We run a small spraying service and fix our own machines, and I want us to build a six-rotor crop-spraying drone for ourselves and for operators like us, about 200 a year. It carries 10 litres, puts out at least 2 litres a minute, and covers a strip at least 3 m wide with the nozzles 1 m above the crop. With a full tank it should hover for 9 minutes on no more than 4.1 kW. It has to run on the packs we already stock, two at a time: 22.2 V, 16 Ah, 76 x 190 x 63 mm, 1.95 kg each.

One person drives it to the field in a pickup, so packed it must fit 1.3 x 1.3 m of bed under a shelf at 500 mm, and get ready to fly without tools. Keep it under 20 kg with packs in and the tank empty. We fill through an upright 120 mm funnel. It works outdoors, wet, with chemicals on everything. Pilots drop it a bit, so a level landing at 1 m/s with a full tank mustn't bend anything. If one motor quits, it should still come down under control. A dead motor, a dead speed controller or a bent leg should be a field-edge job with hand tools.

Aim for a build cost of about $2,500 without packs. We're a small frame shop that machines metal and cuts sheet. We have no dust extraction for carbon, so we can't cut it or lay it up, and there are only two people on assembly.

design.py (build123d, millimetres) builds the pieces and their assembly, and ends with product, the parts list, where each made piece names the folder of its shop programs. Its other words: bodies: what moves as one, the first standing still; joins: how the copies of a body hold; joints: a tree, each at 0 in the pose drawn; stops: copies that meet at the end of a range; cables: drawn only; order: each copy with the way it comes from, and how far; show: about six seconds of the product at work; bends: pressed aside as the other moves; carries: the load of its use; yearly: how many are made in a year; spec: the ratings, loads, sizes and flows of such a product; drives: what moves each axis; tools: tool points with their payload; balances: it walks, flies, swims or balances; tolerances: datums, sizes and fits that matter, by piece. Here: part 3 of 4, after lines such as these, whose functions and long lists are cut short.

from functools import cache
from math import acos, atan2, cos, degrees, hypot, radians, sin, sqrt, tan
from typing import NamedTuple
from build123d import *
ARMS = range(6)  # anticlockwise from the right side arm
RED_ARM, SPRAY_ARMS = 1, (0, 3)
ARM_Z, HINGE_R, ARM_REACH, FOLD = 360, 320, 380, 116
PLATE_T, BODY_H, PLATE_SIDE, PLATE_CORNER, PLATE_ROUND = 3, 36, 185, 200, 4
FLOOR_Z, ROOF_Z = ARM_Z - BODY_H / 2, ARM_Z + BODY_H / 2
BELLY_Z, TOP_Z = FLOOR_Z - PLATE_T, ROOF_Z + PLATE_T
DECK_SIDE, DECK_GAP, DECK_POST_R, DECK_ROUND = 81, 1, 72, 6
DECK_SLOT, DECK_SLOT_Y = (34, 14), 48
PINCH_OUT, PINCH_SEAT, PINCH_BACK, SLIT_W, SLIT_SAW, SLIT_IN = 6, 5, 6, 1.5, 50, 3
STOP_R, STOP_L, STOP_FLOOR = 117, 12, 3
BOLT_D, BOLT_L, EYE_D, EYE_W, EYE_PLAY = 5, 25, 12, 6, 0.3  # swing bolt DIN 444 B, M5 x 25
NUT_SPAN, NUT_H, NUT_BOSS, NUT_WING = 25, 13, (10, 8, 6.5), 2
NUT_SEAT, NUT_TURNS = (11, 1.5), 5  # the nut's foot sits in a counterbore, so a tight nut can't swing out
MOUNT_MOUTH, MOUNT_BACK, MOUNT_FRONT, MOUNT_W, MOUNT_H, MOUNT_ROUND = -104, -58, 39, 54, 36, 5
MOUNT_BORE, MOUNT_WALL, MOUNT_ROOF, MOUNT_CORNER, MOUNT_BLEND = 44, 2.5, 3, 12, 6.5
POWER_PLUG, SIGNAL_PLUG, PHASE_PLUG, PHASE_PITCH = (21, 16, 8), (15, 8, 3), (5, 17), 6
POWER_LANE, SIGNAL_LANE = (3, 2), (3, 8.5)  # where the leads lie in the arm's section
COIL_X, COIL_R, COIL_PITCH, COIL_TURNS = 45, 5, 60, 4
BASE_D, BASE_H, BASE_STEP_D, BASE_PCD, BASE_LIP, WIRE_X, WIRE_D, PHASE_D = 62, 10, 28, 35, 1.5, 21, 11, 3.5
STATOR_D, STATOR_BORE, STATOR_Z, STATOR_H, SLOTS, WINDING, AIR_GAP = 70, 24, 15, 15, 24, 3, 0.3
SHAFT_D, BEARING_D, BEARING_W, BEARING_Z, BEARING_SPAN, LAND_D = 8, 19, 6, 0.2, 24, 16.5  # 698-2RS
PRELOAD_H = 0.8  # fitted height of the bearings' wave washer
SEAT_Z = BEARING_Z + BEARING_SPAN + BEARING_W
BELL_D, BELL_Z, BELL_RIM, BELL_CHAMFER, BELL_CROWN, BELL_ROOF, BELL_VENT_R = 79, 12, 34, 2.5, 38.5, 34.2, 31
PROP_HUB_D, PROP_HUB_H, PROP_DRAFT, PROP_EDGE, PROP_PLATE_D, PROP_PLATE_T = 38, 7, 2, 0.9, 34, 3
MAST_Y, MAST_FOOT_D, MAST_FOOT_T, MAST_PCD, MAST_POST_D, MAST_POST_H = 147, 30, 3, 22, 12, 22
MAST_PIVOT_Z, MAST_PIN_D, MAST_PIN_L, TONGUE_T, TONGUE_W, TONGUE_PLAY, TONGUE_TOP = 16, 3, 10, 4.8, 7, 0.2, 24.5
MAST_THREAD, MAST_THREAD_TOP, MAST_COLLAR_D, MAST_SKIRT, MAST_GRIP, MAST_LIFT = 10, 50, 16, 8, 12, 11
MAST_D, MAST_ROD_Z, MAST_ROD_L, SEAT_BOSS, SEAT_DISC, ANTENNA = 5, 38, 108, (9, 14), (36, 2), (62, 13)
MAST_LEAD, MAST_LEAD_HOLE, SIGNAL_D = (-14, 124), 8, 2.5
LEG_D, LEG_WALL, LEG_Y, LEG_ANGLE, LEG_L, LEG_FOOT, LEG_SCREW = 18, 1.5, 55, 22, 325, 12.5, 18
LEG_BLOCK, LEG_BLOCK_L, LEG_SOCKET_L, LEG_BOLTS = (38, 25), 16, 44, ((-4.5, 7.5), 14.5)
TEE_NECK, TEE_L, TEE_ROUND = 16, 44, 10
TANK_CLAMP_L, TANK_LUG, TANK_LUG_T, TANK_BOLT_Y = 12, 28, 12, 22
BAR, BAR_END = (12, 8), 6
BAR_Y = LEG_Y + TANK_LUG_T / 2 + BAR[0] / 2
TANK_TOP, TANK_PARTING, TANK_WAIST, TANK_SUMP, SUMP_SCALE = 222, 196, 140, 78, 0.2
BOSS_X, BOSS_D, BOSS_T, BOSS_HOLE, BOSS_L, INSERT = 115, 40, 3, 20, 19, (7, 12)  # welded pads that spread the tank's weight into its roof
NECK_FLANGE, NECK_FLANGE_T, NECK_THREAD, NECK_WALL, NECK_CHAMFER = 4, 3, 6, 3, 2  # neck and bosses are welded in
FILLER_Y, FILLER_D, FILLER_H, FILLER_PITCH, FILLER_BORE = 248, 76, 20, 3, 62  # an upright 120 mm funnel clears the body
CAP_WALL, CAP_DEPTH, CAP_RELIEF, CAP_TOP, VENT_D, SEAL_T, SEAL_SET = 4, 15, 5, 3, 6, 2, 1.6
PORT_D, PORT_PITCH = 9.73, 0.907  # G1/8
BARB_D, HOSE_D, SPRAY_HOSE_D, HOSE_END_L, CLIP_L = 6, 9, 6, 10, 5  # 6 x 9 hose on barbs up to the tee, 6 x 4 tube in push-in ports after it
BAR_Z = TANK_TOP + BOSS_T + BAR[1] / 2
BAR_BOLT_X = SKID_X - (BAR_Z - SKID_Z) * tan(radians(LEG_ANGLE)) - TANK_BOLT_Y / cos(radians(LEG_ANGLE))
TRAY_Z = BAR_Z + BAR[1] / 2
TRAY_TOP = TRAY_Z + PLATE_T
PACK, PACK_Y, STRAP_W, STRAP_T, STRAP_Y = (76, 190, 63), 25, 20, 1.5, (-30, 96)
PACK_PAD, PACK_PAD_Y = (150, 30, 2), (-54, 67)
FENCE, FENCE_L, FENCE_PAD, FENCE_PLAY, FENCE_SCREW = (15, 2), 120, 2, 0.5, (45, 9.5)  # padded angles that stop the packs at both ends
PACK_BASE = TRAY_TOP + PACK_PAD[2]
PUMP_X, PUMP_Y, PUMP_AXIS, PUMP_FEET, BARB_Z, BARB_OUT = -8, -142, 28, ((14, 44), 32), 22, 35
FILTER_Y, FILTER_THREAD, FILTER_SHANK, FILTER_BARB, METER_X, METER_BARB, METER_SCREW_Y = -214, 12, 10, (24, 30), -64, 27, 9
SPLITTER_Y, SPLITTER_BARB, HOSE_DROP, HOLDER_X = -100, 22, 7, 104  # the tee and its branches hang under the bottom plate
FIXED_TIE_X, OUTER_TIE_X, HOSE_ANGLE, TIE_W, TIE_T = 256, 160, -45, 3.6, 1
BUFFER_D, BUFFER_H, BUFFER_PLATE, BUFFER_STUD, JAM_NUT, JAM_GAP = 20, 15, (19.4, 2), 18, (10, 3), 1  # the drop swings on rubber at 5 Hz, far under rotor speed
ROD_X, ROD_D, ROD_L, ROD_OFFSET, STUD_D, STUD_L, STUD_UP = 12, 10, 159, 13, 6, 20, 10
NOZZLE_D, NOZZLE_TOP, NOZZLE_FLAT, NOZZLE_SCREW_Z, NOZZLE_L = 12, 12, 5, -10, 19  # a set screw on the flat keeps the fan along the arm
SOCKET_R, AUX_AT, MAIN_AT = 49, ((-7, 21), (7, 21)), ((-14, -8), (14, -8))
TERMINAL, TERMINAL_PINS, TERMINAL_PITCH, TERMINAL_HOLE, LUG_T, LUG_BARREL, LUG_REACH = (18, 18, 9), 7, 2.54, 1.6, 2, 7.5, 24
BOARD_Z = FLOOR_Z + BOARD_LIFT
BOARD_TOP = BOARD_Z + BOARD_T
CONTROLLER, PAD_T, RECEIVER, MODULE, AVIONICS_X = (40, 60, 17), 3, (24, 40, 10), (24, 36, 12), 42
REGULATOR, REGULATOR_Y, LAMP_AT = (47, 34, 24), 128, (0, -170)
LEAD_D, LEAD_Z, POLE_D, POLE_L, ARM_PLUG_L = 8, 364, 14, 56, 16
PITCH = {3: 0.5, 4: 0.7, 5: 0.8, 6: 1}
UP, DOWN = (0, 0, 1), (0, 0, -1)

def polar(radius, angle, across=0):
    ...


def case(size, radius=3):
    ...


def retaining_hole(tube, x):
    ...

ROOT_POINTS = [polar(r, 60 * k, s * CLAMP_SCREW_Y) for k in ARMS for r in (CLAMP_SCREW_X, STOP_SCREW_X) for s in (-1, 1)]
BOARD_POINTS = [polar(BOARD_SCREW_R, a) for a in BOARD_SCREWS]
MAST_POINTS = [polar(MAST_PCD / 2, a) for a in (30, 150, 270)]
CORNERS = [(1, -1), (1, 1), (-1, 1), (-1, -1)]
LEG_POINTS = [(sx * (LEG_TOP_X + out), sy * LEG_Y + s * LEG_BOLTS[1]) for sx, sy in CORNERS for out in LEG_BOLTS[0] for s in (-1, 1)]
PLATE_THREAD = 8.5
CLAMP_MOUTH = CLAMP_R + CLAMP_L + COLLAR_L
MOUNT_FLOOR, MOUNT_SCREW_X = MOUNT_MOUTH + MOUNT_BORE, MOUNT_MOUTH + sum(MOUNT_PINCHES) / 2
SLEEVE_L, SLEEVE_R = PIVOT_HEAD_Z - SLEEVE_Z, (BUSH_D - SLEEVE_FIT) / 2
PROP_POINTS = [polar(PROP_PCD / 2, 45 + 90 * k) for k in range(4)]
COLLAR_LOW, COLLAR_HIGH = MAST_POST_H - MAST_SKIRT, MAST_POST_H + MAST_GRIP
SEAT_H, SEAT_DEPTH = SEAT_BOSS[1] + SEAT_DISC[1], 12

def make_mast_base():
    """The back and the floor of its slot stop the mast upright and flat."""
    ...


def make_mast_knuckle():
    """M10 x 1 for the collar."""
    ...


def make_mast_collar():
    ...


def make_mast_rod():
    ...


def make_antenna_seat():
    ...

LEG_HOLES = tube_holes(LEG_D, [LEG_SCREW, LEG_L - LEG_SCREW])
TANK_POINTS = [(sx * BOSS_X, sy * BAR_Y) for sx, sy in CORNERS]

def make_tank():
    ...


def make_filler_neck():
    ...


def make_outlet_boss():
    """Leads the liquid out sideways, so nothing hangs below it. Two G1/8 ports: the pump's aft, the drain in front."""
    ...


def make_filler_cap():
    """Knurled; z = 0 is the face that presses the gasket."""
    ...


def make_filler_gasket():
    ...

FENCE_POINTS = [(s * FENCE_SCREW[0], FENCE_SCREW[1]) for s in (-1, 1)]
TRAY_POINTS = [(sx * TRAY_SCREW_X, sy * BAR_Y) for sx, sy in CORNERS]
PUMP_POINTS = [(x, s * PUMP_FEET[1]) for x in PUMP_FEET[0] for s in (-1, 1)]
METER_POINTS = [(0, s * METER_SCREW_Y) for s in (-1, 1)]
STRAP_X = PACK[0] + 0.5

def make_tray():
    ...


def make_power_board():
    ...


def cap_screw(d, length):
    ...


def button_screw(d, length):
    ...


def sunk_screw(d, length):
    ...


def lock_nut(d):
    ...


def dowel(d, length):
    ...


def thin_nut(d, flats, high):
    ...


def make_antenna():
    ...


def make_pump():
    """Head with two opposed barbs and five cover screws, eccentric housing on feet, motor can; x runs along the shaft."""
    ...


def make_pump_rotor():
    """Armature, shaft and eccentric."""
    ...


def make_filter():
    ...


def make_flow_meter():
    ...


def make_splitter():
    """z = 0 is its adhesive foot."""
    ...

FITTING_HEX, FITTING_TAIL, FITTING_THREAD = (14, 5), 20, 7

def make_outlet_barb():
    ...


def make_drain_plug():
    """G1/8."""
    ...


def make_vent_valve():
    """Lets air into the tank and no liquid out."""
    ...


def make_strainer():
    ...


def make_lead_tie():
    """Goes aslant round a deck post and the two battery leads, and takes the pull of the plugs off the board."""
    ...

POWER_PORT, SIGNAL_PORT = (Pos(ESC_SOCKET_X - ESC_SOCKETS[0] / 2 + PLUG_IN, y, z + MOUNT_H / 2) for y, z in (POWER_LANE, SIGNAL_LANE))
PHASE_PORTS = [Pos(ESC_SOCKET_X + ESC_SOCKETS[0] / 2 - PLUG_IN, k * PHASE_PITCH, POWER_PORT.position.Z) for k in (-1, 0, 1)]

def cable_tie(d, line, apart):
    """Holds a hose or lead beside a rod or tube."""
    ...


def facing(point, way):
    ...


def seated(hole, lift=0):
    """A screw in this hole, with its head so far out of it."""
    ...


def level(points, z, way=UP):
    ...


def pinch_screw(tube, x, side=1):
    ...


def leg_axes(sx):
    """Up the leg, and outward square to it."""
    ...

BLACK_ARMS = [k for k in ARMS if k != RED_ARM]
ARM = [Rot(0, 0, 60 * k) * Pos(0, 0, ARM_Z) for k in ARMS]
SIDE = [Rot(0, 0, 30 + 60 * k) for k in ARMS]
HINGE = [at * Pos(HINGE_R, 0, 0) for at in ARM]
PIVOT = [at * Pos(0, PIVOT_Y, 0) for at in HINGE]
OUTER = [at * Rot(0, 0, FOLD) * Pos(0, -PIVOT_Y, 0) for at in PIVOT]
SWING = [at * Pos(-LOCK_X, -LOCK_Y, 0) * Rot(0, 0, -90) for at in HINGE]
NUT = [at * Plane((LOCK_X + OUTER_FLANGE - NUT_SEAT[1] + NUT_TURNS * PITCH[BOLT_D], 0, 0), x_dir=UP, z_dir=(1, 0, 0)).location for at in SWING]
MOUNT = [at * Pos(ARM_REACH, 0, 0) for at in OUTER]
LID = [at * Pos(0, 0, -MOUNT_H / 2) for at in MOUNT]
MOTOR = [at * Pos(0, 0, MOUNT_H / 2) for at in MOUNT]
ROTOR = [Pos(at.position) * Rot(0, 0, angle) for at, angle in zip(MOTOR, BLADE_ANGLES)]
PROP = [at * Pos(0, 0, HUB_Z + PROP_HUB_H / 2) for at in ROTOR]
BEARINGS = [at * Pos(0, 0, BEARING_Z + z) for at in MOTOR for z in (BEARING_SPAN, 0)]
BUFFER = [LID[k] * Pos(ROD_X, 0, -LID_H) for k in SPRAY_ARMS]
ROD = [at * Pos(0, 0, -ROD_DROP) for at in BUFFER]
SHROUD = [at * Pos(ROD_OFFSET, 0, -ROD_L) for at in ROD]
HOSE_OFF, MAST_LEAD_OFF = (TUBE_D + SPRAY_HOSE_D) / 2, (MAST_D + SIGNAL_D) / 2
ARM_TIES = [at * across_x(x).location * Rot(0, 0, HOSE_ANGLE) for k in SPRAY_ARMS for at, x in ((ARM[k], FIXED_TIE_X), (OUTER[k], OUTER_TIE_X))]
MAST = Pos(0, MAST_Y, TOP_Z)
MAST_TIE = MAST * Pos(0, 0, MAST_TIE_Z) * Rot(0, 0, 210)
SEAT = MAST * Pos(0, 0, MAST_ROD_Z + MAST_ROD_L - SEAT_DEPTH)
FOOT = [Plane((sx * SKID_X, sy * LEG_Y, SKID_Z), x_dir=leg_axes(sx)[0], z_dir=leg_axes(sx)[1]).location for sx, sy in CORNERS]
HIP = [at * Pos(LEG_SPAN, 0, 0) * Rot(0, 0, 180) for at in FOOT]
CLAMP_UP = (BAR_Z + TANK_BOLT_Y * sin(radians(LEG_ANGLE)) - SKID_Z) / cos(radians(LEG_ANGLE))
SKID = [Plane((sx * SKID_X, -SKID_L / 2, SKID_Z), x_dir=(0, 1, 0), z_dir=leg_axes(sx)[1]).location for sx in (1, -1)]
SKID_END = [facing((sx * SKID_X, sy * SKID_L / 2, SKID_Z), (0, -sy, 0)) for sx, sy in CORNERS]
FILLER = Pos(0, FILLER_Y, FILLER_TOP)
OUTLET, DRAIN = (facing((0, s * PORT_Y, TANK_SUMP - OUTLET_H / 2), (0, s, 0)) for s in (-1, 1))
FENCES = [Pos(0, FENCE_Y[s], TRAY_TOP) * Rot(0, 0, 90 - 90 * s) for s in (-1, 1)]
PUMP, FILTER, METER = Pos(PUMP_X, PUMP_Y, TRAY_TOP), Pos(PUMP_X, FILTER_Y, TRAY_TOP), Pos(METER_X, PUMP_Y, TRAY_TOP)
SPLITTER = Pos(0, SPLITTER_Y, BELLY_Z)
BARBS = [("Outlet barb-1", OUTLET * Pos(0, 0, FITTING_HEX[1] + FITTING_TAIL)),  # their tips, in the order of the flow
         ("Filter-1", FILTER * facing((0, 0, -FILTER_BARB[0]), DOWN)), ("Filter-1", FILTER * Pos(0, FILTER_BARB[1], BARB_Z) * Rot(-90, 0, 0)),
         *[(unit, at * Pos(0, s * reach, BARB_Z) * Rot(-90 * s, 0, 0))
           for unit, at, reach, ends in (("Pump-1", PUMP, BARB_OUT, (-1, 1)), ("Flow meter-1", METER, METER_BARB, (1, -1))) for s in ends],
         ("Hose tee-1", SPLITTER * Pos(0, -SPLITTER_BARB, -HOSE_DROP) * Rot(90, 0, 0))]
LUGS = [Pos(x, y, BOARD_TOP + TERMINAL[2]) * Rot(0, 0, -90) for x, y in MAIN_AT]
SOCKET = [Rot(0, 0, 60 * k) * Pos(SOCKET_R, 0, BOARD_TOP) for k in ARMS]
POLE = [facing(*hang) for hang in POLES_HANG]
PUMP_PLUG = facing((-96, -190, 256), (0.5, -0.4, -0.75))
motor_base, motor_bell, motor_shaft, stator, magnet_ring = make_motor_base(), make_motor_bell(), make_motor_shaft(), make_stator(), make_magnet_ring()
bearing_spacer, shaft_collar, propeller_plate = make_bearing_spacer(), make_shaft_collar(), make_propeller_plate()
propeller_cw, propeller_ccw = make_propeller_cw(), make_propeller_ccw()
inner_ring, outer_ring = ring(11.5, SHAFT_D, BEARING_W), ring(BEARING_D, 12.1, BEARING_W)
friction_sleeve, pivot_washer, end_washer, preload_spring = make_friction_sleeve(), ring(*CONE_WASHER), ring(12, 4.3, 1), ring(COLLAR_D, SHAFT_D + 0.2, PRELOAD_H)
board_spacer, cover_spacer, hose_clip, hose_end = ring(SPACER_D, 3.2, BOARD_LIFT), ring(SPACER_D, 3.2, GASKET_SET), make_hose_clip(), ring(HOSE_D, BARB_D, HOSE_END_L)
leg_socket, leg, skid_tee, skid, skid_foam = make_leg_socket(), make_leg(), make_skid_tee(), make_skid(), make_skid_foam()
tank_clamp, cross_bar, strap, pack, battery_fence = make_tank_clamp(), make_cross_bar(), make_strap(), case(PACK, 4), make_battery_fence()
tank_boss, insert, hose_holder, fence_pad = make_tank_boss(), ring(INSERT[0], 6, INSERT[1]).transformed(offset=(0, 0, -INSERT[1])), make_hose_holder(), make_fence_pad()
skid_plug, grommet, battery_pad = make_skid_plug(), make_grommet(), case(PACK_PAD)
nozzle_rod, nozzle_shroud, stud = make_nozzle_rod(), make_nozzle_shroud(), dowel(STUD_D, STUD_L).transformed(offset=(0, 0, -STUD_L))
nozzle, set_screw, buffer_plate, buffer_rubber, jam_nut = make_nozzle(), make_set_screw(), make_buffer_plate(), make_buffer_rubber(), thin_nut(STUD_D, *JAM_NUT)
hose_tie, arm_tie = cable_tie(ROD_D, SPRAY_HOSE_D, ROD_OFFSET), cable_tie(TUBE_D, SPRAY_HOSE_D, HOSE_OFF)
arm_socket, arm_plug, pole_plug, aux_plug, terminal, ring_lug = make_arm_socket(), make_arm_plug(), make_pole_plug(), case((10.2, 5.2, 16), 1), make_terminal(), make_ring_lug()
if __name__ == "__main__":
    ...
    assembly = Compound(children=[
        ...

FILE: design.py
        *[at * motor_base for at in MOTOR],  # Motor base
        *[at * Pos(WIRE_X, 0, BASE_H) * grommet for at in MOTOR],  # Phase lead grommet
        *[at * Pos(0, 0, STATOR_Z) * stator for at in MOTOR],  # Motor stator
        *[at * outer_ring for at in BEARINGS],  # Bearing outer ring
        *[at * inner_ring for at in BEARINGS],  # Bearing inner ring
        *[at * Pos(0, 0, BEARING_Z + BEARING_W) * bearing_spacer for at in MOTOR],  # Bearing spacer
        *[at * motor_bell for at in ROTOR],  # Motor bell
        *[at * Pos(0, 0, STATOR_Z) * magnet_ring for at in ROTOR],  # Magnet ring
        *[at * motor_shaft for at in ROTOR],  # Motor shaft
        *[at * Pos(0, 0, SEAT_Z) * shaft_collar for at in ROTOR],  # Shaft collar
        *[at * Pos(0, 0, BELL_ROOF - PRELOAD_H) * preload_spring for at in ROTOR],  # Preload washer
        *[at * facing((0, 0, BEARING_Z), DOWN) * end_washer for at in ROTOR],  # End washer
        *[at * facing((0, 0, BEARING_Z - 1), DOWN) * button_screw(4, 10) for at in ROTOR],  # End screw, thread lock
        *[at * propeller_cw for at in PROP[0::2]],  # Propeller CW
        *[at * propeller_ccw for at in PROP[1::2]],  # Propeller CCW
        *[at * Pos(0, 0, PROP_HUB_H / 2) * propeller_plate for at in PROP],  # Clamp plate
        *[at * place * button_screw(3, 16) for at in PROP for place in level(PROP_POINTS, PROP_HUB_H / 2 + PROP_PLATE_T)],  # Hub screw
        MAST * make_mast_base(),  # Mast base-1
        MAST * make_mast_knuckle(),  # Mast knuckle-1
        MAST * make_mast_collar(),  # Mast collar-1
        MAST * facing((-MAST_PIN_L / 2, 0, MAST_PIVOT_Z), (1, 0, 0)) * dowel(MAST_PIN_D, MAST_PIN_L),  # Mast pin-1
        MAST * Pos(0, 0, MAST_ROD_Z) * make_mast_rod(),  # Mast rod-1
        MAST_TIE * cable_tie(MAST_D, SIGNAL_D, MAST_LEAD_OFF),  # Mast tie-1
        SEAT * make_antenna_seat(),  # Antenna seat-1
        SEAT * Pos(0, 0, SEAT_H) * make_antenna(),  # Antenna-1
        *[MAST * at * button_screw(3, 12) for at in level(MAST_POINTS, MAST_FOOT_T)],  # Mast screw
        *[MAST * at * lock_nut(3) for at in level(MAST_POINTS, -PLATE_T, DOWN)],  # Mast nut
        *[at * leg_socket for at in HIP],  # Leg socket
        *[at * button_screw(3, 10) for at in level(LEG_POINTS, FLOOR_Z)],  # Socket screw
        *[at * Pos(LEG_FOOT, 0, 0) * leg for at in FOOT],  # Leg
        *[at * skid_tee for at in FOOT],  # Skid tee
        *[at * pinch_screw(LEG_D, x) * cap_screw(3, 10) for hip, foot in zip(HIP, FOOT) for at, x in ((hip, LEG_SOCKET_L - PINCH_BACK), (foot, TEE_L - PINCH_BACK))],  # Leg pinch screw
        *[at * seated(retaining_hole(LEG_D, LEG_FOOT + h.at[0])) * button_screw(3, 4) for at in FOOT for h in LEG_HOLES],  # Leg retaining screw
        *[at * skid for at in SKID],  # Skid
        *[at * Pos(0, 0, LEG_BLOCK[1] / 2) * cap_screw(3, 30) for at in FOOT],  # Skid bolt
        *[at * facing((0, 0, -LEG_BLOCK[1] / 2), DOWN) * lock_nut(3) for at in FOOT],  # Skid nut
        *[at * skid_foam for at in SKID_END],  # Skid foam
        *[at * skid_plug for at in SKID_END],  # Skid plug
        *[at * Pos(CLAMP_UP, 0, 0) * Rot(-90, 0, 0) * tank_clamp for at in FOOT],  # Tank clamp
        *[Pos(0, s * BAR_Y, BAR_Z) * cross_bar for s in (-1, 1)],  # Cross bar
        *[facing((sx * BAR_BOLT_X, sy * (BAR_Y + BAR[0] / 2), BAR_Z), (0, sy, 0)) * cap_screw(4, 30) for sx, sy in CORNERS],  # Bar bolt
        *[facing((sx * BAR_BOLT_X, sy * (LEG_Y - TANK_LUG_T / 2), BAR_Z), (0, -sy, 0)) * lock_nut(4) for sx, sy in CORNERS],  # Bar nut
        Location() * make_tank(),  # Tank-1
        *[at * tank_boss for at in level(TANK_POINTS, TANK_TOP)],  # Tank boss
        *[at * insert for at in level(TANK_POINTS, TANK_TOP + BOSS_T)],  # Tank insert
        *[at * cap_screw(6, 20) for at in level(TANK_POINTS, TRAY_Z)],  # Tank screw
        FILLER * Pos(0, 0, -FILLER_H) * make_filler_neck(),  # Filler neck-1
        FILLER * make_strainer(),  # Strainer-1
        FILLER * Pos(0, 0, SEAL_SET - SEAL_T) * make_filler_gasket(),  # Filler gasket-1
        FILLER * Pos(0, 0, SEAL_SET) * make_filler_cap(),  # Filler cap-1
        FILLER * Pos(0, 0, SEAL_SET + CAP_TOP) * make_vent_valve(),  # Vent valve-1
        Pos(0, 0, TANK_SUMP) * make_outlet_boss(),  # Outlet boss-1
        OUTLET * make_outlet_barb(),  # Outlet barb-1
        DRAIN * make_drain_plug(),  # Drain plug-1
        Pos(0, 0, TRAY_Z) * make_tray(),  # Battery tray-1
        *[at * sunk_screw(3, 10) for at in level(TRAY_POINTS, TRAY_TOP)],  # Tray screw
        *[at * battery_fence for at in FENCES],  # Battery fence
        *[at * fence_pad for at in FENCES],  # Fence pad
        *[at * place * button_screw(3, 10) for at in FENCES for place in level(FENCE_POINTS, FENCE[1])],  # Fence screw
        *[at * place * lock_nut(3) for at in FENCES for place in level(FENCE_POINTS, -PLATE_T, DOWN)],  # Fence nut
        *[Pos(0, y, TRAY_TOP) * battery_pad for y in PACK_PAD_Y],  # Battery pad
        *[Pos(s * (STRAP_X - PACK[0] / 2), PACK_Y, PACK_BASE) * pack for s in (1, -1)],  # Battery
        *[Pos(0, y, TRAY_Z) * strap for y in STRAP_Y],  # Battery strap
        PUMP * make_pump(),  # Pump-1
        PUMP * facing((14, 0, PUMP_AXIS), (1, 0, 0)) * make_pump_rotor(),  # Pump rotor-1
        *[PUMP * at * button_screw(3, 12) for at in level(PUMP_POINTS, -PLATE_T, DOWN)],  # Pump screw
        *[PUMP * at * lock_nut(3) for at in level(PUMP_POINTS, 4)],  # Pump nut
        FILTER * make_filter(),  # Filter-1
        FILTER * facing((0, 0, -PLATE_T), DOWN) * thin_nut(FILTER_THREAD, 18, 6),  # Filter nut-1
        METER * make_flow_meter(),  # Flow meter-1
        *[METER * at * button_screw(3, 10) for at in level(METER_POINTS, -PLATE_T, DOWN)],  # Meter screw
        *[tip * Pos(0, 0, -HOSE_END_L) * hose_end for _, tip in BARBS],  # Hose end
        *[tip * Pos(0, 0, -HOSE_END_L / 2) * hose_clip for _, tip in BARBS],  # Hose clip
        SPLITTER * make_splitter(),  # Hose tee-1
        *[SPLITTER * Pos(s * HOLDER_X, 0, 0) * hose_holder for s in (1, -1)],  # Hose holder
        *[at * arm_tie for at in ARM_TIES],  # Arm tie
        *[at * facing((0, 0, z), way) * buffer_plate for at in BUFFER for z, way in ((0, DOWN), (-BUFFER_H, UP))],  # Buffer plate
        *[at * Pos(0, 0, -BUFFER_H / 2) * buffer_rubber for at in BUFFER],  # Buffer rubber
        *[at * jam_nut for at in ROD],  # Jam nut
        *[at * nozzle_rod for at in ROD],  # Nozzle rod
        *[at * Pos(0, 0, STUD_UP - ROD_L) * stud for at in ROD],  # Rod stud
        *[at * Pos(0, 0, -ROD_L / 2) * hose_tie for at in ROD],  # Hose tie
        *[at * nozzle_shroud for at in SHROUD],  # Nozzle shroud
        *[at * nozzle for at in SHROUD],  # Nozzle
        *[at * facing((NOZZLE_FLAT + 12, 0, NOZZLE_SCREW_Z), (1, 0, 0)) * set_screw for at in SHROUD],  # Nozzle set screw
        Pos(0, 0, BOARD_Z) * make_power_board(),  # Power board-1
        *[at * terminal for at in level(MAIN_AT, BOARD_TOP)],  # Battery terminal
        *[at * ring_lug for at in LUGS],  # Ring lug
        *[at * Pos(0, 0, LUG_T) * button_screw(6, 10) for at in LUGS],  # Terminal screw
        *[at * board_spacer for at in level(BOARD_POINTS, FLOOR_Z)],  # Board spacer
        *[at * button_screw(3, 16) for at in level(BOARD_POINTS, BOARD_TOP)],  # Board screw
        *[at * lock_nut(3) for at in level(BOARD_POINTS, BELLY_Z, DOWN)],  # Board nut
        *[at * arm_socket for at in SOCKET],  # Arm socket
        *[at * arm_plug for at in SOCKET],  # Arm plug
        *[at * aux_plug for at in level(AUX_AT, BOARD_TOP)],  # Auxiliary plug
        Pos(0, 0, TOP_Z) * case((*CONTROLLER[:2], PAD_T)),  # Damping pad-1
        Pos(0, 0, TOP_Z + PAD_T) * case(CONTROLLER),  # Flight controller-1
        Pos(-AVIONICS_X, 0, TOP_Z) * case(RECEIVER),  # Radio receiver-1
        Pos(AVIONICS_X, 0, TOP_Z) * case(MODULE),  # Power module-1
        Pos(0, REGULATOR_Y, FLOOR_Z) * case(REGULATOR),  # Pump regulator-1
        facing((*LAMP_AT, BELLY_Z), DOWN) * case((24, 16, 8)),  # Status lamp-1
        Pos(0, -DECK_POST_R, LEAD_Z) * make_lead_tie(),  # Lead tie-1
        POLE[0] * pole_plug,  # Plus plug-1
        POLE[1] * pole_plug,  # Minus plug-1
        POLE[2] * pole_plug,  # Series plus plug-1
        POLE[3] * pole_plug,  # Series minus plug-1
        PUMP_PLUG * case((10.2, 5.2, 24), 1),  # Pump plug-1
    ])


# ======================================================================== the product
def xyz(v):
    return [round(c, 3) for c in Vector(v)]


def spot(at, point=(0, 0, 0)):
    return xyz((at * Pos(*point)).position)


def heading(at, way):
    return xyz((at * Pos(Vector(way).normalized())).position - at.position)


def every(name, count):
    return [f"{name}-{n + 1}" for n in range(count)]


def of_arm(name, k, count=1):
    """The copies of a piece that belong to arm k, leg k or rod k."""
    return [f"{name}-{count * k + n + 1}" for n in range(count)]


def one(name, k):
    return f"{name}-{k + 1}"


def anodised(name, k):
    return f"Red {name.lower()}-1" if k == RED_ARM else one(name, BLACK_ARMS.index(k))


def propeller_of(k):
    return one("Propeller CCW" if k % 2 else "Propeller CW", k // 2)


def controller_plugs(k):
    return [one("Controller plug", k), one("Signal plug", k), *of_arm("Phase plug", k, 3)]


def put(copies, way=None, travel=20, **words):
    return {"put": [copies] if isinstance(copies, str) else copies, **({"from": xyz(way), "travel": travel} if way is not None else {}), **words}


def hose_on(j):
    """The hose's end goes on barb j, and its clip over it."""
    return [put(one(name, j), heading(BARBS[j][1], UP), HOSE_END_L + 1) for name in ("Hose end", "Hose clip")]


def made(folder, material, finish, **words):
    return {"folder": folder, "material": material, "finish": finish, **words}


def bought(name, grams, material, finish, **words):
    return {"bought": name, "grams": grams, "material": material, "finish": finish, **words}


def standard(name, finish):
    return {"bought": name, "finish": finish}


def thread(male, d, pitch, start, end):
    return {"male": male, "d": d, "pitch": pitch, "from": list(start), "to": list(end)}


ALU, HARD_ALU, LAMINATE, STEEL = "aluminium 6061-T6", "aluminium 7075-T6", "phenolic laminate", "stainless steel"
BLACK, RED, CARBON, PLASTIC = "#1c1c20 anodised", "#a81e2c anodised", "#34363c plastic", "black plastic"
MOTOR_SET = "frameless brushless outrunner motor 7015, 24 slots, 28 poles, 170 KV, 44.4 V 2000 W, sensorless"

PUMP_UNIT = "DC motor 12 V 25 W with diaphragm pump head, 3.5 L/min, 4.8 bar, with suppression capacitors, barbs for 6 mm hose"
BUFFER_UNIT = "rubber buffer mount 20 x 15 M6, two studs 18 mm, chloroprene and stainless"

# Fasteners are stainless A2, bright where the spray wets them and blackened elsewhere. Screws and studs in tapped metal go in with medium thread lock, but for the cover's.
BRIGHT = ("Leg retaining screw", "Leg pinch screw", "Skid bolt", "Skid nut", "Bar bolt", "Bar nut", "Tank screw", "Tray screw", "Pump screw", "Pump nut", "Meter screw",
          "Filter nut", "Rod stud", "Jam nut", "Nozzle set screw", "Fence screw", "Fence nut", "Terminal screw", "Wing nut", "Eye spring")
pieces = {
    "Bottom plate": made("bottom_plate", LAMINATE, CARBON),
    "Top plate": made("top_plate", LAMINATE, "#4a4c55 plastic"),
    "Deck": made("deck", LAMINATE, CARBON),
    "Side wall": made("side_wall", LAMINATE, CARBON),
    "Battery tray": made("tray", LAMINATE, CARBON),
    "Cover": made("cover", "ASA", "#1b1e2a plastic"),
    "Cover gasket": made("cover_gasket", "foam", "black rubber"),
    "Slot seal": made("slot_seal", "foam", "black rubber"),
    "Wall post": made("wall_post", ALU, BLACK),
    "Spacer post": made("spacer_post", ALU, BLACK),
    "Root stop": made("root_stop", ALU, BLACK),
    **{name: made(folder, ALU, finish) for black, folder in (("Root clamp", "root_clamp"), ("Fixed hinge half", "fixed_hinge"), ("Outer hinge half", "outer_hinge"), ("Motor mount", "motor_mount"))
       for name, finish in ((black, BLACK), (f"Red {black.lower()}", RED))},
    "Fixed tube": made("fixed_tube", ALU, BLACK),
    "Outer tube": made("outer_tube", ALU, BLACK),
    "Friction sleeve": made("friction_sleeve", "stainless steel 303", STEEL),
    "Mount lid": made("mount_lid", ALU, BLACK),
    "Motor base": made("motor_base", ALU, BLACK),
    "Motor bell": made("motor_bell", ALU, BLACK),
    "Motor shaft": made("motor_shaft", "stainless steel 420", STEEL),
    "Bearing spacer": made("bearing_spacer", ALU, "aluminium"),
    "Shaft collar": made("shaft_collar", ALU, "aluminium"),
    "Clamp plate": made("propeller_plate", ALU, BLACK),
    "Mast base": made("mast_base", ALU, BLACK),
    "Mast knuckle": made("mast_knuckle", "stainless steel 303", STEEL, threads=[thread(True, MAST_THREAD, 1, (0, 0, TONGUE_TOP), (0, 0, MAST_THREAD_TOP))]),
    "Mast collar": made("mast_collar", ALU, BLACK, threads=[thread(False, MAST_THREAD, 1, (0, 0, MAST_POST_H), (0, 0, COLLAR_HIGH))]),
    "Mast rod": made("mast_rod", HARD_ALU, BLACK),
    "Antenna seat": made("antenna_seat", ALU, BLACK),
    "Leg socket": made("leg_socket", ALU, BLACK),
    "Leg": made("leg", HARD_ALU, BLACK),
    "Skid tee": made("skid_tee", ALU, BLACK),
    "Skid": made("skid", HARD_ALU, BLACK),
    "Skid foam": made("skid_foam", "foam", "black rubber"),
    "Tank clamp": made("tank_clamp", ALU, BLACK),
    "Cross bar": made("cross_bar", HARD_ALU, BLACK),
    "Battery fence": made("battery_fence", ALU, BLACK),
    "Tank": made("tank", "HDPE", "white plastic"),
    "Tank boss": made("tank_boss", "HDPE", "white plastic"),
    "Filler neck": made("filler_neck", "HDPE", "white plastic", threads=[thread(True, FILLER_D, FILLER_PITCH, (0, 0, NECK_THREAD), (0, 0, FILLER_H))]),
    "Outlet boss": made("outlet_boss", "HDPE", "white plastic"),
    "Filler cap": made("filler_cap", "PP", PLASTIC, threads=[thread(False, FILLER_D, FILLER_PITCH, (0, 0, -CAP_DEPTH), (0, 0, -CAP_RELIEF))]),
    "Filler gasket": made("filler_gasket", "silicone", "white rubber"),
    "Nozzle rod": made("nozzle_rod", ALU, "#8a8068 anodised"),
    "Nozzle shroud": made("nozzle_shroud", "acetal (POM)", PLASTIC),
    "Power board": made("power_board", "FR4", PLASTIC),
    **{f"Propeller {hand}": bought(f"carbon fibre propeller 24 x 8 {hand}, balanced, bore 10, four M3 on 20", 65, "carbon fibre", CARBON) for hand in ("CW", "CCW")},
    "Motor stator": bought(MOTOR_SET, 215, "steel", "copper"),
    "Magnet ring": bought(MOTOR_SET, 79, "steel", "nickel"),
    "Bearing outer ring": standard("BEARING 698", STEEL),
    "Bearing inner ring": standard("BEARING 698", STEEL),
    "Speed controller": bought("potted field-oriented speed controller, 12S 44.4 V, 80 A", 70, "aluminium", BLACK),
    "Controller plug": bought("XT60 plug, 60 A", 4, "PA6", "yellow plastic"),
    "Signal plug": bought("keyed 3-pin signal plug, 2.54 pitch", 0.4, "PA6", PLASTIC),
    "Phase plug": bought("3.5 mm bullet plug, sleeved, 60 A", 1, "brass", PLASTIC),
    "Hinge bush": bought("flanged composite bush 6 x 8 x 8, flange 12", 1.6, "steel", "tin"),
    "Pivot screw": bought("shoulder screw 6 x 30, M5, ISO 7379, stainless A2", 10.4, STEEL, STEEL, threads=[thread(True, 5, 0.8, (0, 0, -2.4), (0, 0, -9.5))]),
    "Swing bolt": bought("eye bolt DIN 444 B M5 x 25, stainless A2", 7, STEEL, STEEL, threads=[thread(True, BOLT_D, 0.8, (8, 0, 0), (BOLT_L, 0, 0))]),
    "Nut catch": bought("push-in rubber bumper 8 x 3, for a 4 mm hole", 0.2, "TPU", "black rubber"),
    "Tank insert": standard("INSERT M6x12", "brass"),
    "Pivot washer": bought("conical spring washer DIN 6796 M5, 11 x 1.2, stainless", 0.7, STEEL, STEEL),
    "Preload washer": bought("wave washer for bearing preload 8.2 x 11, 1.6 free, 30 N at 0.8, stainless", 0.1, STEEL, STEEL),
    "Cover spacer": bought("nylon round spacer M3 x 2, plain, outside 6", 0.05, "PA6", PLASTIC),
    "Antenna lead grommet": bought("rubber grommet for an 8 mm hole, 8 x 5, 3 mm panel", 0.3, "rubber EPDM", "black rubber"),
    "End washer": bought("large washer ISO7093 M4, 12 x 1, stainless A2", 0.8, STEEL, STEEL),
    "Board spacer": bought("nylon round spacer M3 x 5, plain, outside 6", 0.1, "PA6", "white plastic"),
    "Phase lead grommet": bought("sleeve grommet for an 11 mm hole, 9 inside, 13 long", 0.5, "rubber EPDM", "black rubber"),
    "Slot grommet": bought("edge grommet strip for 3 mm plate, 280 long", 4, "rubber EPDM", "black rubber"),
    "Battery pad": bought("self-adhesive non-slip battery pad 150 x 30 x 2", 6, "rubber EPDM", "black rubber"),
    "Fence pad": bought("self-adhesive rubber strip 15 x 2, 120 long", 3, "rubber EPDM", "black rubber"),
    "Skid plug": bought("tube end plug for round tube 20 x 1", 3, "TPE", "black rubber"),
    "Strainer": bought("filler strainer basket 60 x 44, 50 mesh", 14, "PP", "white plastic"),
    "Vent valve": bought("duckbill vent valve for a 6 mm hole", 0.4, "rubber FKM", "black rubber"),
    "Outlet barb": bought("hose barb fitting G1/8, hose 6 mm, straight, with sealing ring", 3, "acetal (POM)", PLASTIC, threads=[thread(True, PORT_D, PORT_PITCH, (0, 0, 0), (0, 0, -FITTING_THREAD))]),
    "Drain plug": bought("screw plug G1/8 with sealing ring, polypropylene", 1, "PP", PLASTIC, threads=[thread(True, PORT_D, PORT_PITCH, (0, 0, 0), (0, 0, -FITTING_THREAD - 1))]),
    "Buffer plate": bought(BUFFER_UNIT, 8.6, STEEL, STEEL, threads=[thread(True, STUD_D, 1, (0, 0, 0), (0, 0, -BUFFER_STUD))]),
    "Buffer rubber": bought(BUFFER_UNIT, 4.5, "rubber CR", "black rubber"),
    "Nozzle": bought("nozzle body with anti-drip valve, 6 mm push-in port, keyed quarter-turn cap and flat fan tip 110-04, 1.3 L/min at 2 bar", 14, "acetal (POM)", PLASTIC),
    **{name: bought("cable tie 3.6 x 140, nylon", 0.4, "PA6", PLASTIC, flexible=True) for name in ("Hose tie", "Arm tie", "Mast tie", "Lead tie")},
    "Hose end": bought("braided EPDM hose 6 x 9, 10 bar", 0.4, "rubber EPDM", "black rubber"),  # the length that lies on a barb; the rest is among the cables
    "Hose clip": bought("ear hose clip for 9 mm outside, 5 wide, stainless", 0.7, STEEL, STEEL),
    "Hose holder": bought("self-adhesive clip for 6 mm tube", 0.7, "PA6", PLASTIC),
    "Hose tee": bought("tee with a barb for 6 mm hose and two 6 mm push-in ports, 10 bar, with adhesive foot", 10, "PA6", PLASTIC),
    "Filter": bought("bulkhead line filter M12 x 1, 80 mesh, barbs for 6 mm hose", 25, "PA6", PLASTIC, threads=[thread(True, FILTER_THREAD, 1, (0, 0, 0), (0, 0, -FILTER_SHANK))]),
    "Flow meter": bought("turbine flow sensor 0.3 to 6 L/min, 5 V, barbs for 6 mm hose", 30, "PA6", PLASTIC,
                         threads=[thread(False, 3, 0.5, (x, y, 0), (x, y, PLATE_THREAD)) for x, y in METER_POINTS]),
    "Pump": bought(PUMP_UNIT, 290, "PA6-GF30", PLASTIC),
    "Pump rotor": bought(PUMP_UNIT, 110, "steel", "copper"),
    "Pump regulator": bought("pump regulator, 15 to 60 V in, 12 V 6 A out, with empty-tank signal", 72, "aluminium", BLACK),
    "Battery": bought("lithium polymer battery 6S 22.2 V 16 Ah 20C, with protection board and thermistor", 1950, "plastic", PLASTIC),
    "Battery strap": bought("hook and loop battery strap 20 x 550", 12, "fabric", "black fabric", flexible=True),
    "Antenna": bought("satellite receiver with compass, 62 mm disc, 5 V", 45, "ABS", "white plastic"),
    "Flight controller": bought("flight controller with gyroscopes, accelerometers and barometer, 5 V 3 W", 60, "aluminium", "#606468 paint"),
    "Damping pad": bought("adhesive damping foam pad 40 x 60 x 3", 2, "foam", "grey rubber"),
    "Radio receiver": bought("radio receiver 2.4 GHz, 5 V", 15, "ABS", PLASTIC),
    "Power module": bought("power module, 12S in, 5 V 3 A out, fused, with voltage sense", 30, "aluminium", BLACK),
    "Status lamp": bought("status LED module 5 V 0.5 W", 8, "PC", "white plastic"),
    "Arm socket": bought("XT60PW-F board socket, 60 A peak", 4, "PA6", "yellow plastic"),
    "Arm plug": bought("XT60 plug, 60 A peak", 4, "PA6", "yellow plastic"),
    "Auxiliary plug": bought("XT30 board socket with its plug, 15 A", 2, "PA6", "yellow plastic"),
    "Pump plug": bought("XT30 plug pair, 15 A", 2, "PA6", PLASTIC),
    "Battery terminal": bought("solder-in board terminal 18 x 18, 49 pins, M6, 350 A", 23, "brass", "tin", threads=[thread(False, 6, 1, (0, 0, 0), (0, 0, TERMINAL[2]))]),
    "Ring lug": bought("bare ring terminal 16 mm2, M6", 4.9, "copper", "tin"),
    **{name: bought("8 mm anti-spark bullet plug pair, 300 A, red sleeves", 28, "PA6", "#d8404c plastic") for name in ("Plus plug", "Series plus plug")},
    **{name: bought("8 mm bullet plug pair, 300 A, black sleeves", 28, "PA6", PLASTIC) for name in ("Minus plug", "Series minus plug")},
    **{name: standard(size if name.endswith("nut") else f"{size} A2", STEEL if name in BRIGHT else "blackened steel") for size, names in {
        "ISO7380 M3x4": ["Root retaining screw", "Arm retaining screw", "Leg retaining screw"], "ISO7380 M3x8": ["Wall screw"],
        "ISO7380 M3x10": ["Bottom screw", "Deck screw", "Lid screw", "Socket screw", "Meter screw", "Fence screw"], "ISO7380 M3x12": ["Cover screw", "Mast screw", "Pump screw"],
        "ISO7380 M3x16": ["Hub screw", "Board screw"], "ISO7380 M4x10": ["End screw, thread lock"], "ISO7380 M4x12": ["Motor screw, thread lock"],
        "ISO10642 M3x10": ["Top screw", "Tray screw"], "ISO4762 M3x10": ["Root pinch screw", "Arm pinch screw", "Leg pinch screw"],
        "ISO4762 M3x30": ["Skid bolt"], "ISO4762 M4x30": ["Bar bolt"], "ISO4762 M6x20": ["Tank screw"], "ROD M6x20": ["Rod stud"],
        "ISO10511 M3": ["Mast nut", "Skid nut", "Pump nut", "Board nut", "Fence nut"], "ISO10511 M4": ["Bar nut"], "ISO7040 M5": ["Pivot nut"],
        "ISO7380 M6x10": ["Terminal screw"], "ISO4026 M4x12": ["Nozzle set screw"], "DIN315 M5": ["Wing nut"], "DIN137 M5": ["Eye spring"], "ISO4035 M6": ["Jam nut"],
        "ISO4035 M12x1": ["Filter nut"], "ISO2338 5x18": ["Swing pin"], "ISO2338 3x10": ["Mast pin"]}.items() for name in names},
}

bodies = {"frame": [], "mast": ["Mast knuckle-1", "Mast rod-1", "Mast tie-1", "Antenna seat-1", "Antenna-1"], "mast collar": ["Mast collar-1"],
          "filler cap": ["Filler cap-1", "Filler gasket-1", "Vent valve-1"], "pump rotor": ["Pump rotor-1"]}
joins = [["Mast pin-1", "Mast base-1", "press"], ["Mast rod-1", "Mast knuckle-1", "glue"], ["Mast rod-1", "Antenna seat-1", "glue"], ["Antenna-1", "Antenna seat-1", "glue"],
         ["Cover gasket-1", "Top plate-1", "glue"], ["Slot seal-1", "Slot grommet-1", "glue"], ["Damping pad-1", "Deck-1", "glue"], ["Flight controller-1", "Damping pad-1", "glue"],
         ["Radio receiver-1", "Deck-1", "glue"], ["Power module-1", "Deck-1", "glue"], ["Pump regulator-1", "Bottom plate-1", "glue"],
         *[[c, "Bottom plate-1", "glue"] for c in ("Status lamp-1", "Hose tee-1", *every("Hose holder", 2))], ["Lead tie-1", "Spacer post-5", "tie"], ["Mast tie-1", "Mast rod-1", "tie"],
         *[join for j, (unit, _) in enumerate(BARBS) for join in ([one("Hose end", j), unit, "press"], [one("Hose clip", j), one("Hose end", j), "clamp"])],
         ["Strainer-1", "Filler neck-1", "rests"], ["Filler gasket-1", "Filler cap-1", "press"], ["Vent valve-1", "Filler cap-1", "press"],
         ["Filler neck-1", "Tank-1", "weld"], ["Outlet boss-1", "Tank-1", "weld"],
         *[[pad, "Battery tray-1", "glue"] for pad in every("Battery pad", 2)], *[[one("Fence pad", j), one("Battery fence", j), "glue"] for j in range(2)],
         *[[plug, "Power board-1", "solder"] for plug in every("Auxiliary plug", 2) + every("Battery terminal", 2)],
         *[[strap, held, "tie"] for strap in every("Battery strap", 2) for held in every("Battery", 2) + ["Battery tray-1"]]]
joints, stops, drives, bends = [], [], [], []
# The folded arms interlock: before one swings straight, the blades are turned clear and the arms behind it are eased open.
EASED = (-50, -20, -8)
BLADES_CLEAR = {f"rotor {k + 1}": 40 if k % 2 else -40 for k in ARMS}
ALL_OPEN = {f"fold {k + 1}": -FOLD for k in ARMS}
for k in ARMS:
    n = k + 1
    clamp, fixed, outer, mount = (anodised(name, k) for name in ("Root clamp", "Fixed hinge half", "Outer hinge half", "Motor mount"))
    bodies[f"arm {n}"] = [outer, mount, *(c for name, count in (("Outer tube", 1), ("Arm pinch screw", 5), ("Arm retaining screw", 3), ("Hinge bush", 2), ("Nut catch", 1), ("Mount lid", 1),
                          ("Speed controller", 1), ("Controller plug", 1), ("Signal plug", 1), ("Phase plug", 3), ("Lid screw", 4), ("Motor screw, thread lock", 4), ("Motor base", 1), ("Phase lead grommet", 1), ("Motor stator", 1), ("Bearing outer ring", 2), ("Bearing spacer", 1))
                          for c in of_arm(name, k, count))]
    bodies[f"rotor {n}"] = [propeller_of(k), *(c for name, count in (("Motor bell", 1), ("Magnet ring", 1), ("Motor shaft", 1), ("Shaft collar", 1), ("Preload washer", 1), ("Bearing inner ring", 2),
                            ("End washer", 1), ("End screw, thread lock", 1), ("Clamp plate", 1), ("Hub screw", 4)) for c in of_arm(name, k, count))]
    bodies[f"swing bolt {n}"], bodies[f"lock nut {n}"] = [one("Swing bolt", k)], [one("Wing nut", k)]
    joins += [[one("Fixed tube", k), clamp, "clamp"], [one("Fixed tube", k), fixed, "clamp"], [one("Outer tube", k), outer, "clamp"], [one("Outer tube", k), mount, "clamp"],
              [one("Swing pin", k), fixed, "press"], *[[c, outer, "press"] for c in (*of_arm("Hinge bush", k, 2), one("Nut catch", k))],
              [one("Speed controller", k), one("Mount lid", k), "glue"], [one("Motor stator", k), one("Motor base", k), "glue"],
              [one("Phase lead grommet", k), one("Motor base", k), "press"],
              [one("Magnet ring", k), one("Motor bell", k), "glue"], [one("Motor shaft", k), one("Motor bell", k), "press"],
              *[[c, one("Motor base", k), "press"] for c in of_arm("Bearing outer ring", k, 2)], *[[c, one("Motor shaft", k), "glue"] for c in of_arm("Bearing inner ring", k, 2)],
              [one("Arm socket", k), "Power board-1", "solder"],
              [one("Arm plug", k), one("Arm socket", k), "press"], *[[c, one("Speed controller", k), "press"] for c in controller_plugs(k)]]
    bends += [[one("Nut catch", k), one("Wing nut", k)]]
    behind = {f"fold {(k - j - 1) % 6 + 1}": angle for j, angle in enumerate(EASED)}
    joints += [
        {"name": f"fold {n}", "type": "hinge", "on": "frame", "moves": f"arm {n}", "at": spot(PIVOT[k]), "axis": UP, "range": [-FOLD, 0],
         "after": BLADES_CLEAR | behind, "holds_by": [one("Friction sleeve", k), of_arm("Hinge bush", k, 2)[1]]},
        {"name": f"swing {n}", "type": "hinge", "on": "frame", "moves": f"swing bolt {n}", "at": spot(SWING[k]), "axis": UP, "range": [-118, 90], "after": ALL_OPEN,
         "holds_by": [one("Eye spring", k), one("Swing bolt", k)]},
        {"name": f"lock {n}", "type": "screw", "on": f"swing bolt {n}", "moves": f"lock nut {n}", "at": spot(NUT[k]), "axis": heading(NUT[k], DOWN), "pitch": PITCH[BOLT_D],
         "range": [-360 * round(NUT_BOSS[2] / PITCH[BOLT_D] + 2), 360 * NUT_TURNS], "comes_out": True, "after": {**ALL_OPEN, f"swing {n}": 90}},
        {"name": f"rotor {n}", "type": "hinge", "on": f"arm {n}", "moves": f"rotor {n}", "at": spot(MOTOR[k], (0, 0, SEAT_Z / 2)), "axis": UP if k % 2 else DOWN, "after": ALL_OPEN}]
    stops += [{"joint": f"fold {n}", "at": end, "between": [outer, fixed]} for end in (-FOLD, 0)]
    drives += [{"joint": f"rotor {n}", "by": [one("Motor stator", k), one("Magnet ring", k)], "rated": 1.5, "peak": 3, "speed": 36000}]
for j, k in enumerate(SPRAY_ARMS):
    root_tie, outer_tie = of_arm("Arm tie", j, 2)
    bodies[f"arm {k + 1}"] += [outer_tie, *of_arm("Buffer plate", j, 2),
                               *(one(name, j) for name in ("Buffer rubber", "Jam nut", "Nozzle rod", "Rod stud", "Hose tie", "Nozzle shroud", "Nozzle", "Nozzle set screw"))]
    joins += [[one("Hose tie", j), one("Nozzle rod", j), "tie"], [root_tie, one("Fixed tube", k), "tie"], [outer_tie, one("Outer tube", k), "tie"]]
for j in range(4):
    joins += [[one("Leg", j), one(name, j), "clamp"] for name in ("Leg socket", "Skid tee", "Tank clamp")]
    joins += [*[[one(name, j), one("Skid", j // 2), "press"] for name in ("Skid foam", "Skid plug")],
              [one("Tank boss", j), "Tank-1", "weld"], [one("Tank insert", j), one("Tank boss", j), "press"]]
joints += [
    {"name": "mast", "type": "hinge", "on": "frame", "moves": "mast", "at": spot(MAST, (0, 0, MAST_PIVOT_Z)), "axis": [-1, 0, 0], "range": [0, 90],
     "after": {"mast collar": 360 * MAST_LIFT}, "holds_by": ["Mast collar-1", "Mast base-1"]},
    {"name": "mast collar", "type": "screw", "on": "mast", "moves": "mast collar", "at": spot(MAST, (0, 0, MAST_POST_H)), "axis": UP, "pitch": 1,
     "range": [0, 360 * (MAST_THREAD_TOP - MAST_POST_H)], "comes_out": True},  # off its thread it stays captive on the rod
    {"name": "filler cap", "type": "screw", "on": "frame", "moves": "filler cap", "at": spot(FILLER), "axis": UP, "pitch": FILLER_PITCH, "range": [0, 2160], "comes_out": True},
    {"name": "pump", "type": "hinge", "on": "frame", "moves": "pump rotor", "at": spot(PUMP, (56, 0, PUMP_AXIS)), "axis": [1, 0, 0]}]
stops += [{"joint": "mast", "at": 90, "between": ["Mast knuckle-1", "Mast base-1"]}]
drives += [{"joint": "pump", "by": ["Pump-1", "Pump rotor-1"], "rated": 0.06, "peak": 0.2, "speed": 18000}]

# ---- order of assembly
order = [put("Bottom plate-1"), put("Slot grommet-1", UP), put(every("Leg socket", 4), DOWN), put(every("Socket screw", 16), UP),
         {"group": "board", "steps": [put("Power board-1"), put(every("Arm socket", 6) + every("Auxiliary plug", 2) + every("Battery terminal", 2), UP)]},
         put(every("Board spacer", 4), UP), put("@board", UP), put(every("Board screw", 4), UP), put(every("Board nut", 4), DOWN),
         put(every("Ring lug", 2), UP), put(every("Terminal screw", 2), UP)]
# Each tube lines up its own clamp and stop, and each wall its two posts, before they go on the plate
for k in ARMS:
    n, out, wall = k + 1, Vector(heading(ARM[k], (1, 0, 0))), heading(SIDE[k], (1, 0, 0))
    order += [{"group": f"root {n}", "steps": [put(one("Fixed tube", k)), put(anodised("Root clamp", k), -out, 100), put(one("Root stop", k), -out, 15),
                                               put([one("Root pinch screw", 2 * k), one("Root retaining screw", 3 * k)], UP)]},
              put(f"@root {n}", UP, 40), put(of_arm("Bottom screw", k, 4), DOWN),
              {"group": f"wall {n}", "steps": [put(one("Side wall", k)), put(of_arm("Wall post", k, 2), -Vector(wall)), put(of_arm("Wall screw", k, 2), wall)]},
              put(f"@wall {n}", UP, 40), put(of_arm("Bottom screw", len(ROOT_POINTS) // 2 + k, 2), DOWN)]
order += [put(every("Spacer post", 10), UP, 40), put(every("Bottom screw", 46)[-10:], DOWN), put("Pump regulator-1", UP, 40),
          put(["Status lamp-1", "Hose tee-1", *every("Hose holder", 2)], DOWN), *hose_on(len(BARBS) - 1), put("Lead tie-1", in_place="tied")]
for k in ARMS:
    ear = heading(SWING[k], (1, 0, 0))
    order += [put(anodised("Fixed hinge half", k), heading(ARM[k], (1, 0, 0)), 50), put([one("Root pinch screw", 2 * k + 1), *of_arm("Root retaining screw", k, 3)[1:]], UP),
              put(one("Eye spring", k), ear), put(one("Swing bolt", k), ear), put(one("Swing pin", k), UP), put(one("Wing nut", k), ear)]
for k in ARMS:
    low, high = of_arm("Hinge bush", k, 2)
    order += [{"group": f"knuckle {k + 1}", "steps": [put(anodised("Outer hinge half", k)), put(low, DOWN), put(high, UP), put(one("Nut catch", k), heading(OUTER[k], (0, -1, 0)))]},
              put(one("Friction sleeve", k), path=[[0, 0, -SLEEVE_L - 1], xyz(Vector(heading(HINGE[k], (0, 1, 0))) * 20)]),
              put(f"@knuckle {k + 1}", heading(HINGE[k], (0, 1, 0)), 30)]
order += [put(every("Pivot screw", 6), UP, 45), put(every("Pivot washer", 6), DOWN), put(every("Pivot nut", 6), DOWN)]
order += [put(one("Outer tube", k), heading(OUTER[k], (1, 0, 0)), 46) for k in ARMS]
for k in ARMS:
    n, out = k + 1, Vector(heading(OUTER[k], (1, 0, 0)))
    upper, lower = zip(of_arm("Bearing outer ring", k, 2), of_arm("Bearing inner ring", k, 2))
    order += [
        {"group": f"bell {n}", "steps": [put(one("Motor bell", k)), put(one("Magnet ring", k), DOWN), put(one("Motor shaft", k), UP, 50),
                                         put(one("Preload washer", k), DOWN, 40), put(one("Shaft collar", k), DOWN, 40)]},
        {"group": f"motor {n}", "steps": [
            put(one("Motor base", k)), put(list(upper), DOWN, 35), put(one("Bearing spacer", k), DOWN, 30), put(list(lower), DOWN),
            put(one("Phase lead grommet", k), UP), put(one("Motor stator", k), UP),
            put(f"@bell {n}", UP, 40), put(one("End washer", k), DOWN), put(one("End screw, thread lock", k), DOWN), put(anodised("Motor mount", k), DOWN),
            put(of_arm("Motor screw, thread lock", k, 4), DOWN, 45)]},
        put(f"@motor {n}", out, 46),
        # the loom is drawn through the finished arm, and plugged in at both ends
        put(one("Arm plug", k), heading(ARM[k], (1, 0, 0)), 12),
        {"group": f"lid {n}", "steps": [put(one("Mount lid", k)), put(one("Speed controller", k), UP), put(controller_plugs(k)[:2], -out, 8), put(controller_plugs(k)[2:], out, 8)]},
        put(f"@lid {n}", DOWN, 35), put(of_arm("Lid screw", k, 4), DOWN)]
order += [
    put(every("Arm pinch screw", 30) + every("Arm retaining screw", 18), UP),
    {"group": "roof", "steps": [put("Top plate-1"), put(["Mast base-1", "Cover gasket-1", "Antenna lead grommet-1"], UP), put(every("Mast screw", 3), UP), put(every("Mast nut", 3), DOWN),
                                put("Mast knuckle-1", UP), put("Mast pin-1", (1, 0, 0), 14), put("Mast collar-1", UP, 40), put("Mast rod-1", UP)]},
    put("@roof", UP), put(every("Top screw", 36), UP), put("Deck-1", UP), put(every("Deck screw", 6), UP),
    put(["Damping pad-1", "Radio receiver-1", "Power module-1"], UP), put("Flight controller-1", UP),
    put(every("Cover spacer", 4), UP), put("Cover-1", UP, 40), put(every("Cover screw", 4), UP),
    put("Antenna seat-1", UP), put("Antenna-1", UP), put("Mast tie-1", in_place="tied"), put("Slot seal-1", DOWN)]
for side, sx in enumerate((1, -1)):
    up, out = leg_axes(sx)
    legs, tees = of_arm("Leg", side, 2), of_arm("Skid tee", side, 2)
    order += [put(legs, -up, 45), put(of_arm("Tank clamp", side, 2), -up, 240),
              {"group": f"skid {side + 1}", "steps": [
                  put(one("Skid", side)), *(put(c, (0, sy, 0), far) for name, far in (("Skid tee", 230), ("Skid foam", 180), ("Skid plug", 20)) for c, sy in zip(of_arm(name, side, 2), (-sx, sx))),
                  put(of_arm("Skid bolt", side, 2), out, 40), put(of_arm("Skid nut", side, 2), -out)]},
              put(f"@skid {side + 1}", -up, 40), put(of_arm("Leg pinch screw", side, 4) + of_arm("Leg retaining screw", side, 4), out, 15)]
order += [
    {"group": "filter", "steps": [put("Filter-1"), *hose_on(2)]},
    {"group": "tray", "steps": [put("Battery tray-1"), put(["Pump-1", "Pump rotor-1"], UP), put("Flow meter-1", UP, 40),
                                put([*every("Pump screw", 4), *every("Meter screw", 2)], DOWN, 25), put(every("Pump nut", 4), UP, 60), *[step for j in (3, 4, 5, 6) for step in hose_on(j)],
                                put("@filter", UP, 40), put("Filter nut-1", DOWN, 25), *hose_on(1),
                                put(every("Battery fence", 2), UP), put(every("Fence screw", 4), UP), put(every("Fence nut", 4), DOWN)]},
    {"group": "cap", "steps": [put("Filler cap-1"), put("Filler gasket-1", DOWN), put("Vent valve-1", UP)]},
    {"group": "tank", "steps": [put("Tank-1"), put(["Filler neck-1", *every("Tank boss", 4)], UP), put("Outlet boss-1", DOWN), put(every("Tank insert", 4), UP),
                                put("Outlet barb-1", (0, -1, 0), 10), put("Drain plug-1", (0, 1, 0), 10), *hose_on(0),
                                put("Strainer-1", UP, 50), put("@cap", UP), put(every("Cross bar", 2), UP),
                                put(every("Tank screw", 4), UP, 30), put("@tray", UP), put(every("Tray screw", 4), UP), put(every("Battery pad", 2) + every("Fence pad", 2), UP)]},
    put("@tank", DOWN, 300),
    *[step for j, (sx, sy) in enumerate(CORNERS) for step in (put(one("Bar bolt", j), (0, sy, 0), 35), put(one("Bar nut", j), (0, -sy, 0), 10))],
    *[put([*of_arm("Buffer plate", j, 2), one("Buffer rubber", j)], DOWN, 25) for j in range(2)],
    put(every("Jam nut", 2), DOWN), put(every("Nozzle rod", 2), DOWN), put(every("Rod stud", 2), DOWN), put(every("Nozzle shroud", 2), DOWN), put(every("Nozzle", 2), DOWN, 65),
    *[put(one("Nozzle set screw", j), heading(at, (1, 0, 0))) for j, at in enumerate(SHROUD)], put(every("Hose tie", 2) + every("Arm tie", 4), in_place="tied"),
    *[put(c, path=[[0, 0, 20], [0, 400, 0]]) for c in every("Battery", 2)], put(every("Battery strap", 2), in_place="tied"),
    put(["Plus plug-1", "Minus plug-1", "Series minus plug-1", "Series plus plug-1", "Pump plug-1"], (0, -1, 0)),
    *[put(propeller_of(k), UP, 30, turn={"at": spot(PROP[k]), "axis": UP, "angle": 30}) for k in ARMS], put(every("Clamp plate", 6), UP), put(every("Hub screw", 24), UP)]


# ---- cables and hoses. Lines to and from bought units end at their cases, without plugs or terminals
def run(body, points, at=Location()):
    return [[body, spot(at, point), heading(at, way)] for point, way in points]


def cable(d, finish, *runs):
    return {"d": d, "finish": finish, "through": [point for part in runs for point in part]}


def through_arm(k, lane, phase):
    """From the root stop to the motor mount. Folding draws 45 mm of lead across the hinge. In the outer tube the loom is heat-set to a coil, which takes that back as the arm opens."""
    along, lead = (1, 0, 0), COIL_PITCH / radians(360)
    coil = [((COIL_X + COIL_PITCH * step / 4, *polar(COIL_R, phase + 90 * step)), (lead, *polar(COIL_R, phase + 90 * step + 90))) for step in range(4 * COIL_TURNS + 1)]
    return (run("frame", [((x, *lane), along) for x in (STOP_R - 1, HINGE_R - 1)], ARM[k])
            + run(f"arm {k + 1}", [((1, *lane), along), *coil, ((ARM_REACH + MOUNT_FLOOR, *lane), along)], OUTER[k]))


def between_barbs(j, *points):
    """The hose from barb j to the next."""
    return cable(HOSE_D, WIRE, run("frame", [((0, 0, 0), UP)], BARBS[j][1]), run("frame", points), run("frame", [((0, 0, 0), DOWN)], BARBS[j + 1][1]))


# Rails:
#   44.4 V (50.4 full), 92 A in a laden hover, 290 A for seconds: two 6S 16 Ah packs in series, 6 AWG leads, 300 A plugs, ring lugs on the power board's terminals.
#     Each pack has a red plus and a black minus lead; a short link joins one pack's minus to the other's plus. Pulling the plus plug cuts all drives.
#     Each arm has its own 60 A fuse on the board, so a short takes out one rotor and not the machine.
#   12 V, 6 A: pump regulator, fed from a fused XT30 socket of the board.
#   5 V, 3 A: power module, fed from the other fused XT30 socket.
# Loads:
#   Rotors 1 to 6: 80 A speed controller in each mount, 48 A at most from the rail; sleeved 12 AWG pair with an XT60 at each end, signal lead from the flight controller,
#     three 14 AWG silicone phase leads (27 A rated, 53 A peak) on bullet plugs.
#   Pump: regulator's output, red and black leads; the regulator's pulse and empty-tank lines go to the flight controller.
#   Flight controller: 5 V lead from the power module. Receiver, antenna, flow meter and status lamp: one lead each to the flight controller.
WIRE, RED_WIRE, HOSE = "black rubber", "#b01c24 rubber", "#b8b49c plastic"
FORE, AFT, LEFT, RIGHT = (0, 1, 0), (0, -1, 0), (-1, 0, 0), (1, 0, 0)
PORT_Z, LOFT_Z, BARB_TOP, PACK_END = TOP_Z + 10, ROOF_Z - 6, TRAY_TOP + BARB_Z, PACK_Y - PACK[1] / 2
PACK_Z = PACK_BASE + PACK[2] - 10
PUMP_LEAD_Y, PUMP_LEAD_Z = PUMP_Y + 43, TRAY_TOP + 4  # the pump's leads run along the tray, round its feet and under its hose


def from_controller(x, end):
    """Out of the flight controller's front (1) or rear (-1), and down through the deck."""
    return run("frame", [((x, end * CONTROLLER[1] / 2, PORT_Z), (0, end, 0)), ((x, end * (DECK_SLOT_Y - 2), TOP_Z - 1), DOWN)])


def pole_end(j, length):
    return run("frame", [((0, 0, length), UP)], POLE[j])


cables = []
for k in ARMS:
    arm, end, x = f"arm {k + 1}", (1, 1, 1, -1, -1, -1)[k], (12, 8, -8, -12, -8, 8)[k]
    into_controller = [run(arm, [((-plug[0], 0, 0), RIGHT)], LID[k] * port) for plug, port in ((POWER_PLUG, POWER_PORT), (SIGNAL_PLUG, SIGNAL_PORT))]
    cables += [cable(7, WIRE, run("frame", [((15.4 + ARM_PLUG_L, 0, 4), RIGHT)], SOCKET[k]), through_arm(k, POWER_LANE, -90), into_controller[0]),
               cable(SIGNAL_D, WIRE, from_controller(x, end), run("frame", [((64, 12 if k % 3 == 0 else 8 * (-1) ** k, 8), (1, -0.5 * (k % 3 == 0), 0))], ARM[k]),
                     through_arm(k, SIGNAL_LANE, 90), into_controller[1])]
    for port, angle in zip(PHASE_PORTS, (240, 0, 120)):
        dx, dy = polar(2.3, angle)
        cables += [cable(PHASE_D, WIRE, run(arm, [((PHASE_PLUG[1], 0, 0), RIGHT)], LID[k] * port), run(arm, [((WIRE_X + dx, dy, z), UP) for z in (-MOUNT_ROOF, STATOR_Z)], MOTOR[k]))]
for j, k in enumerate(SPRAY_ARMS):  # from the tee under the belly, tied under the arm, in a bow under the hinge, and down the rod
    s, arm, lane, bow = 1 - 2 * j, f"arm {k + 1}", polar(HOSE_OFF, HOSE_ANGLE), (13, -29)
    cables += [cable(SPRAY_HOSE_D, HOSE, run("frame", [((s * x, 0, -HOSE_DROP), (s, 0, 0)) for x in (20, HOLDER_X + 6)] + [((s * 172, 42, -HOSE_DROP), (s * 0.6, 1, 0))], SPLITTER),
                     run("frame", [((CLAMP_MOUTH, s * -6 - 4, -27), (1, 0.6 * s + 0.4, 0.1)), ((FIXED_TIE_X, *lane), RIGHT), ((HINGE_R - 26, *bow), (1, 0, -0.15))], ARM[k]),
                     run(arm, [((26, *bow), (1, 0, 0.1)), *(((x, *lane), RIGHT) for x in (OUTER_TIE_X - 40, OUTER_TIE_X + 50))], OUTER[k]),
                     run(arm, [((MOUNT_BACK - 20, 13, -27), (1, 0, -0.25)), ((ROD_X - 2, 16, -58), (0.7, -0.1, -1))], MOUNT[k]),
                     run(arm, [((ROD_OFFSET, 0, 8 - ROD_L / 2), DOWN)], ROD[j]), run(arm, [((0, 0, NOZZLE_TOP), DOWN)], SHROUD[j]))]
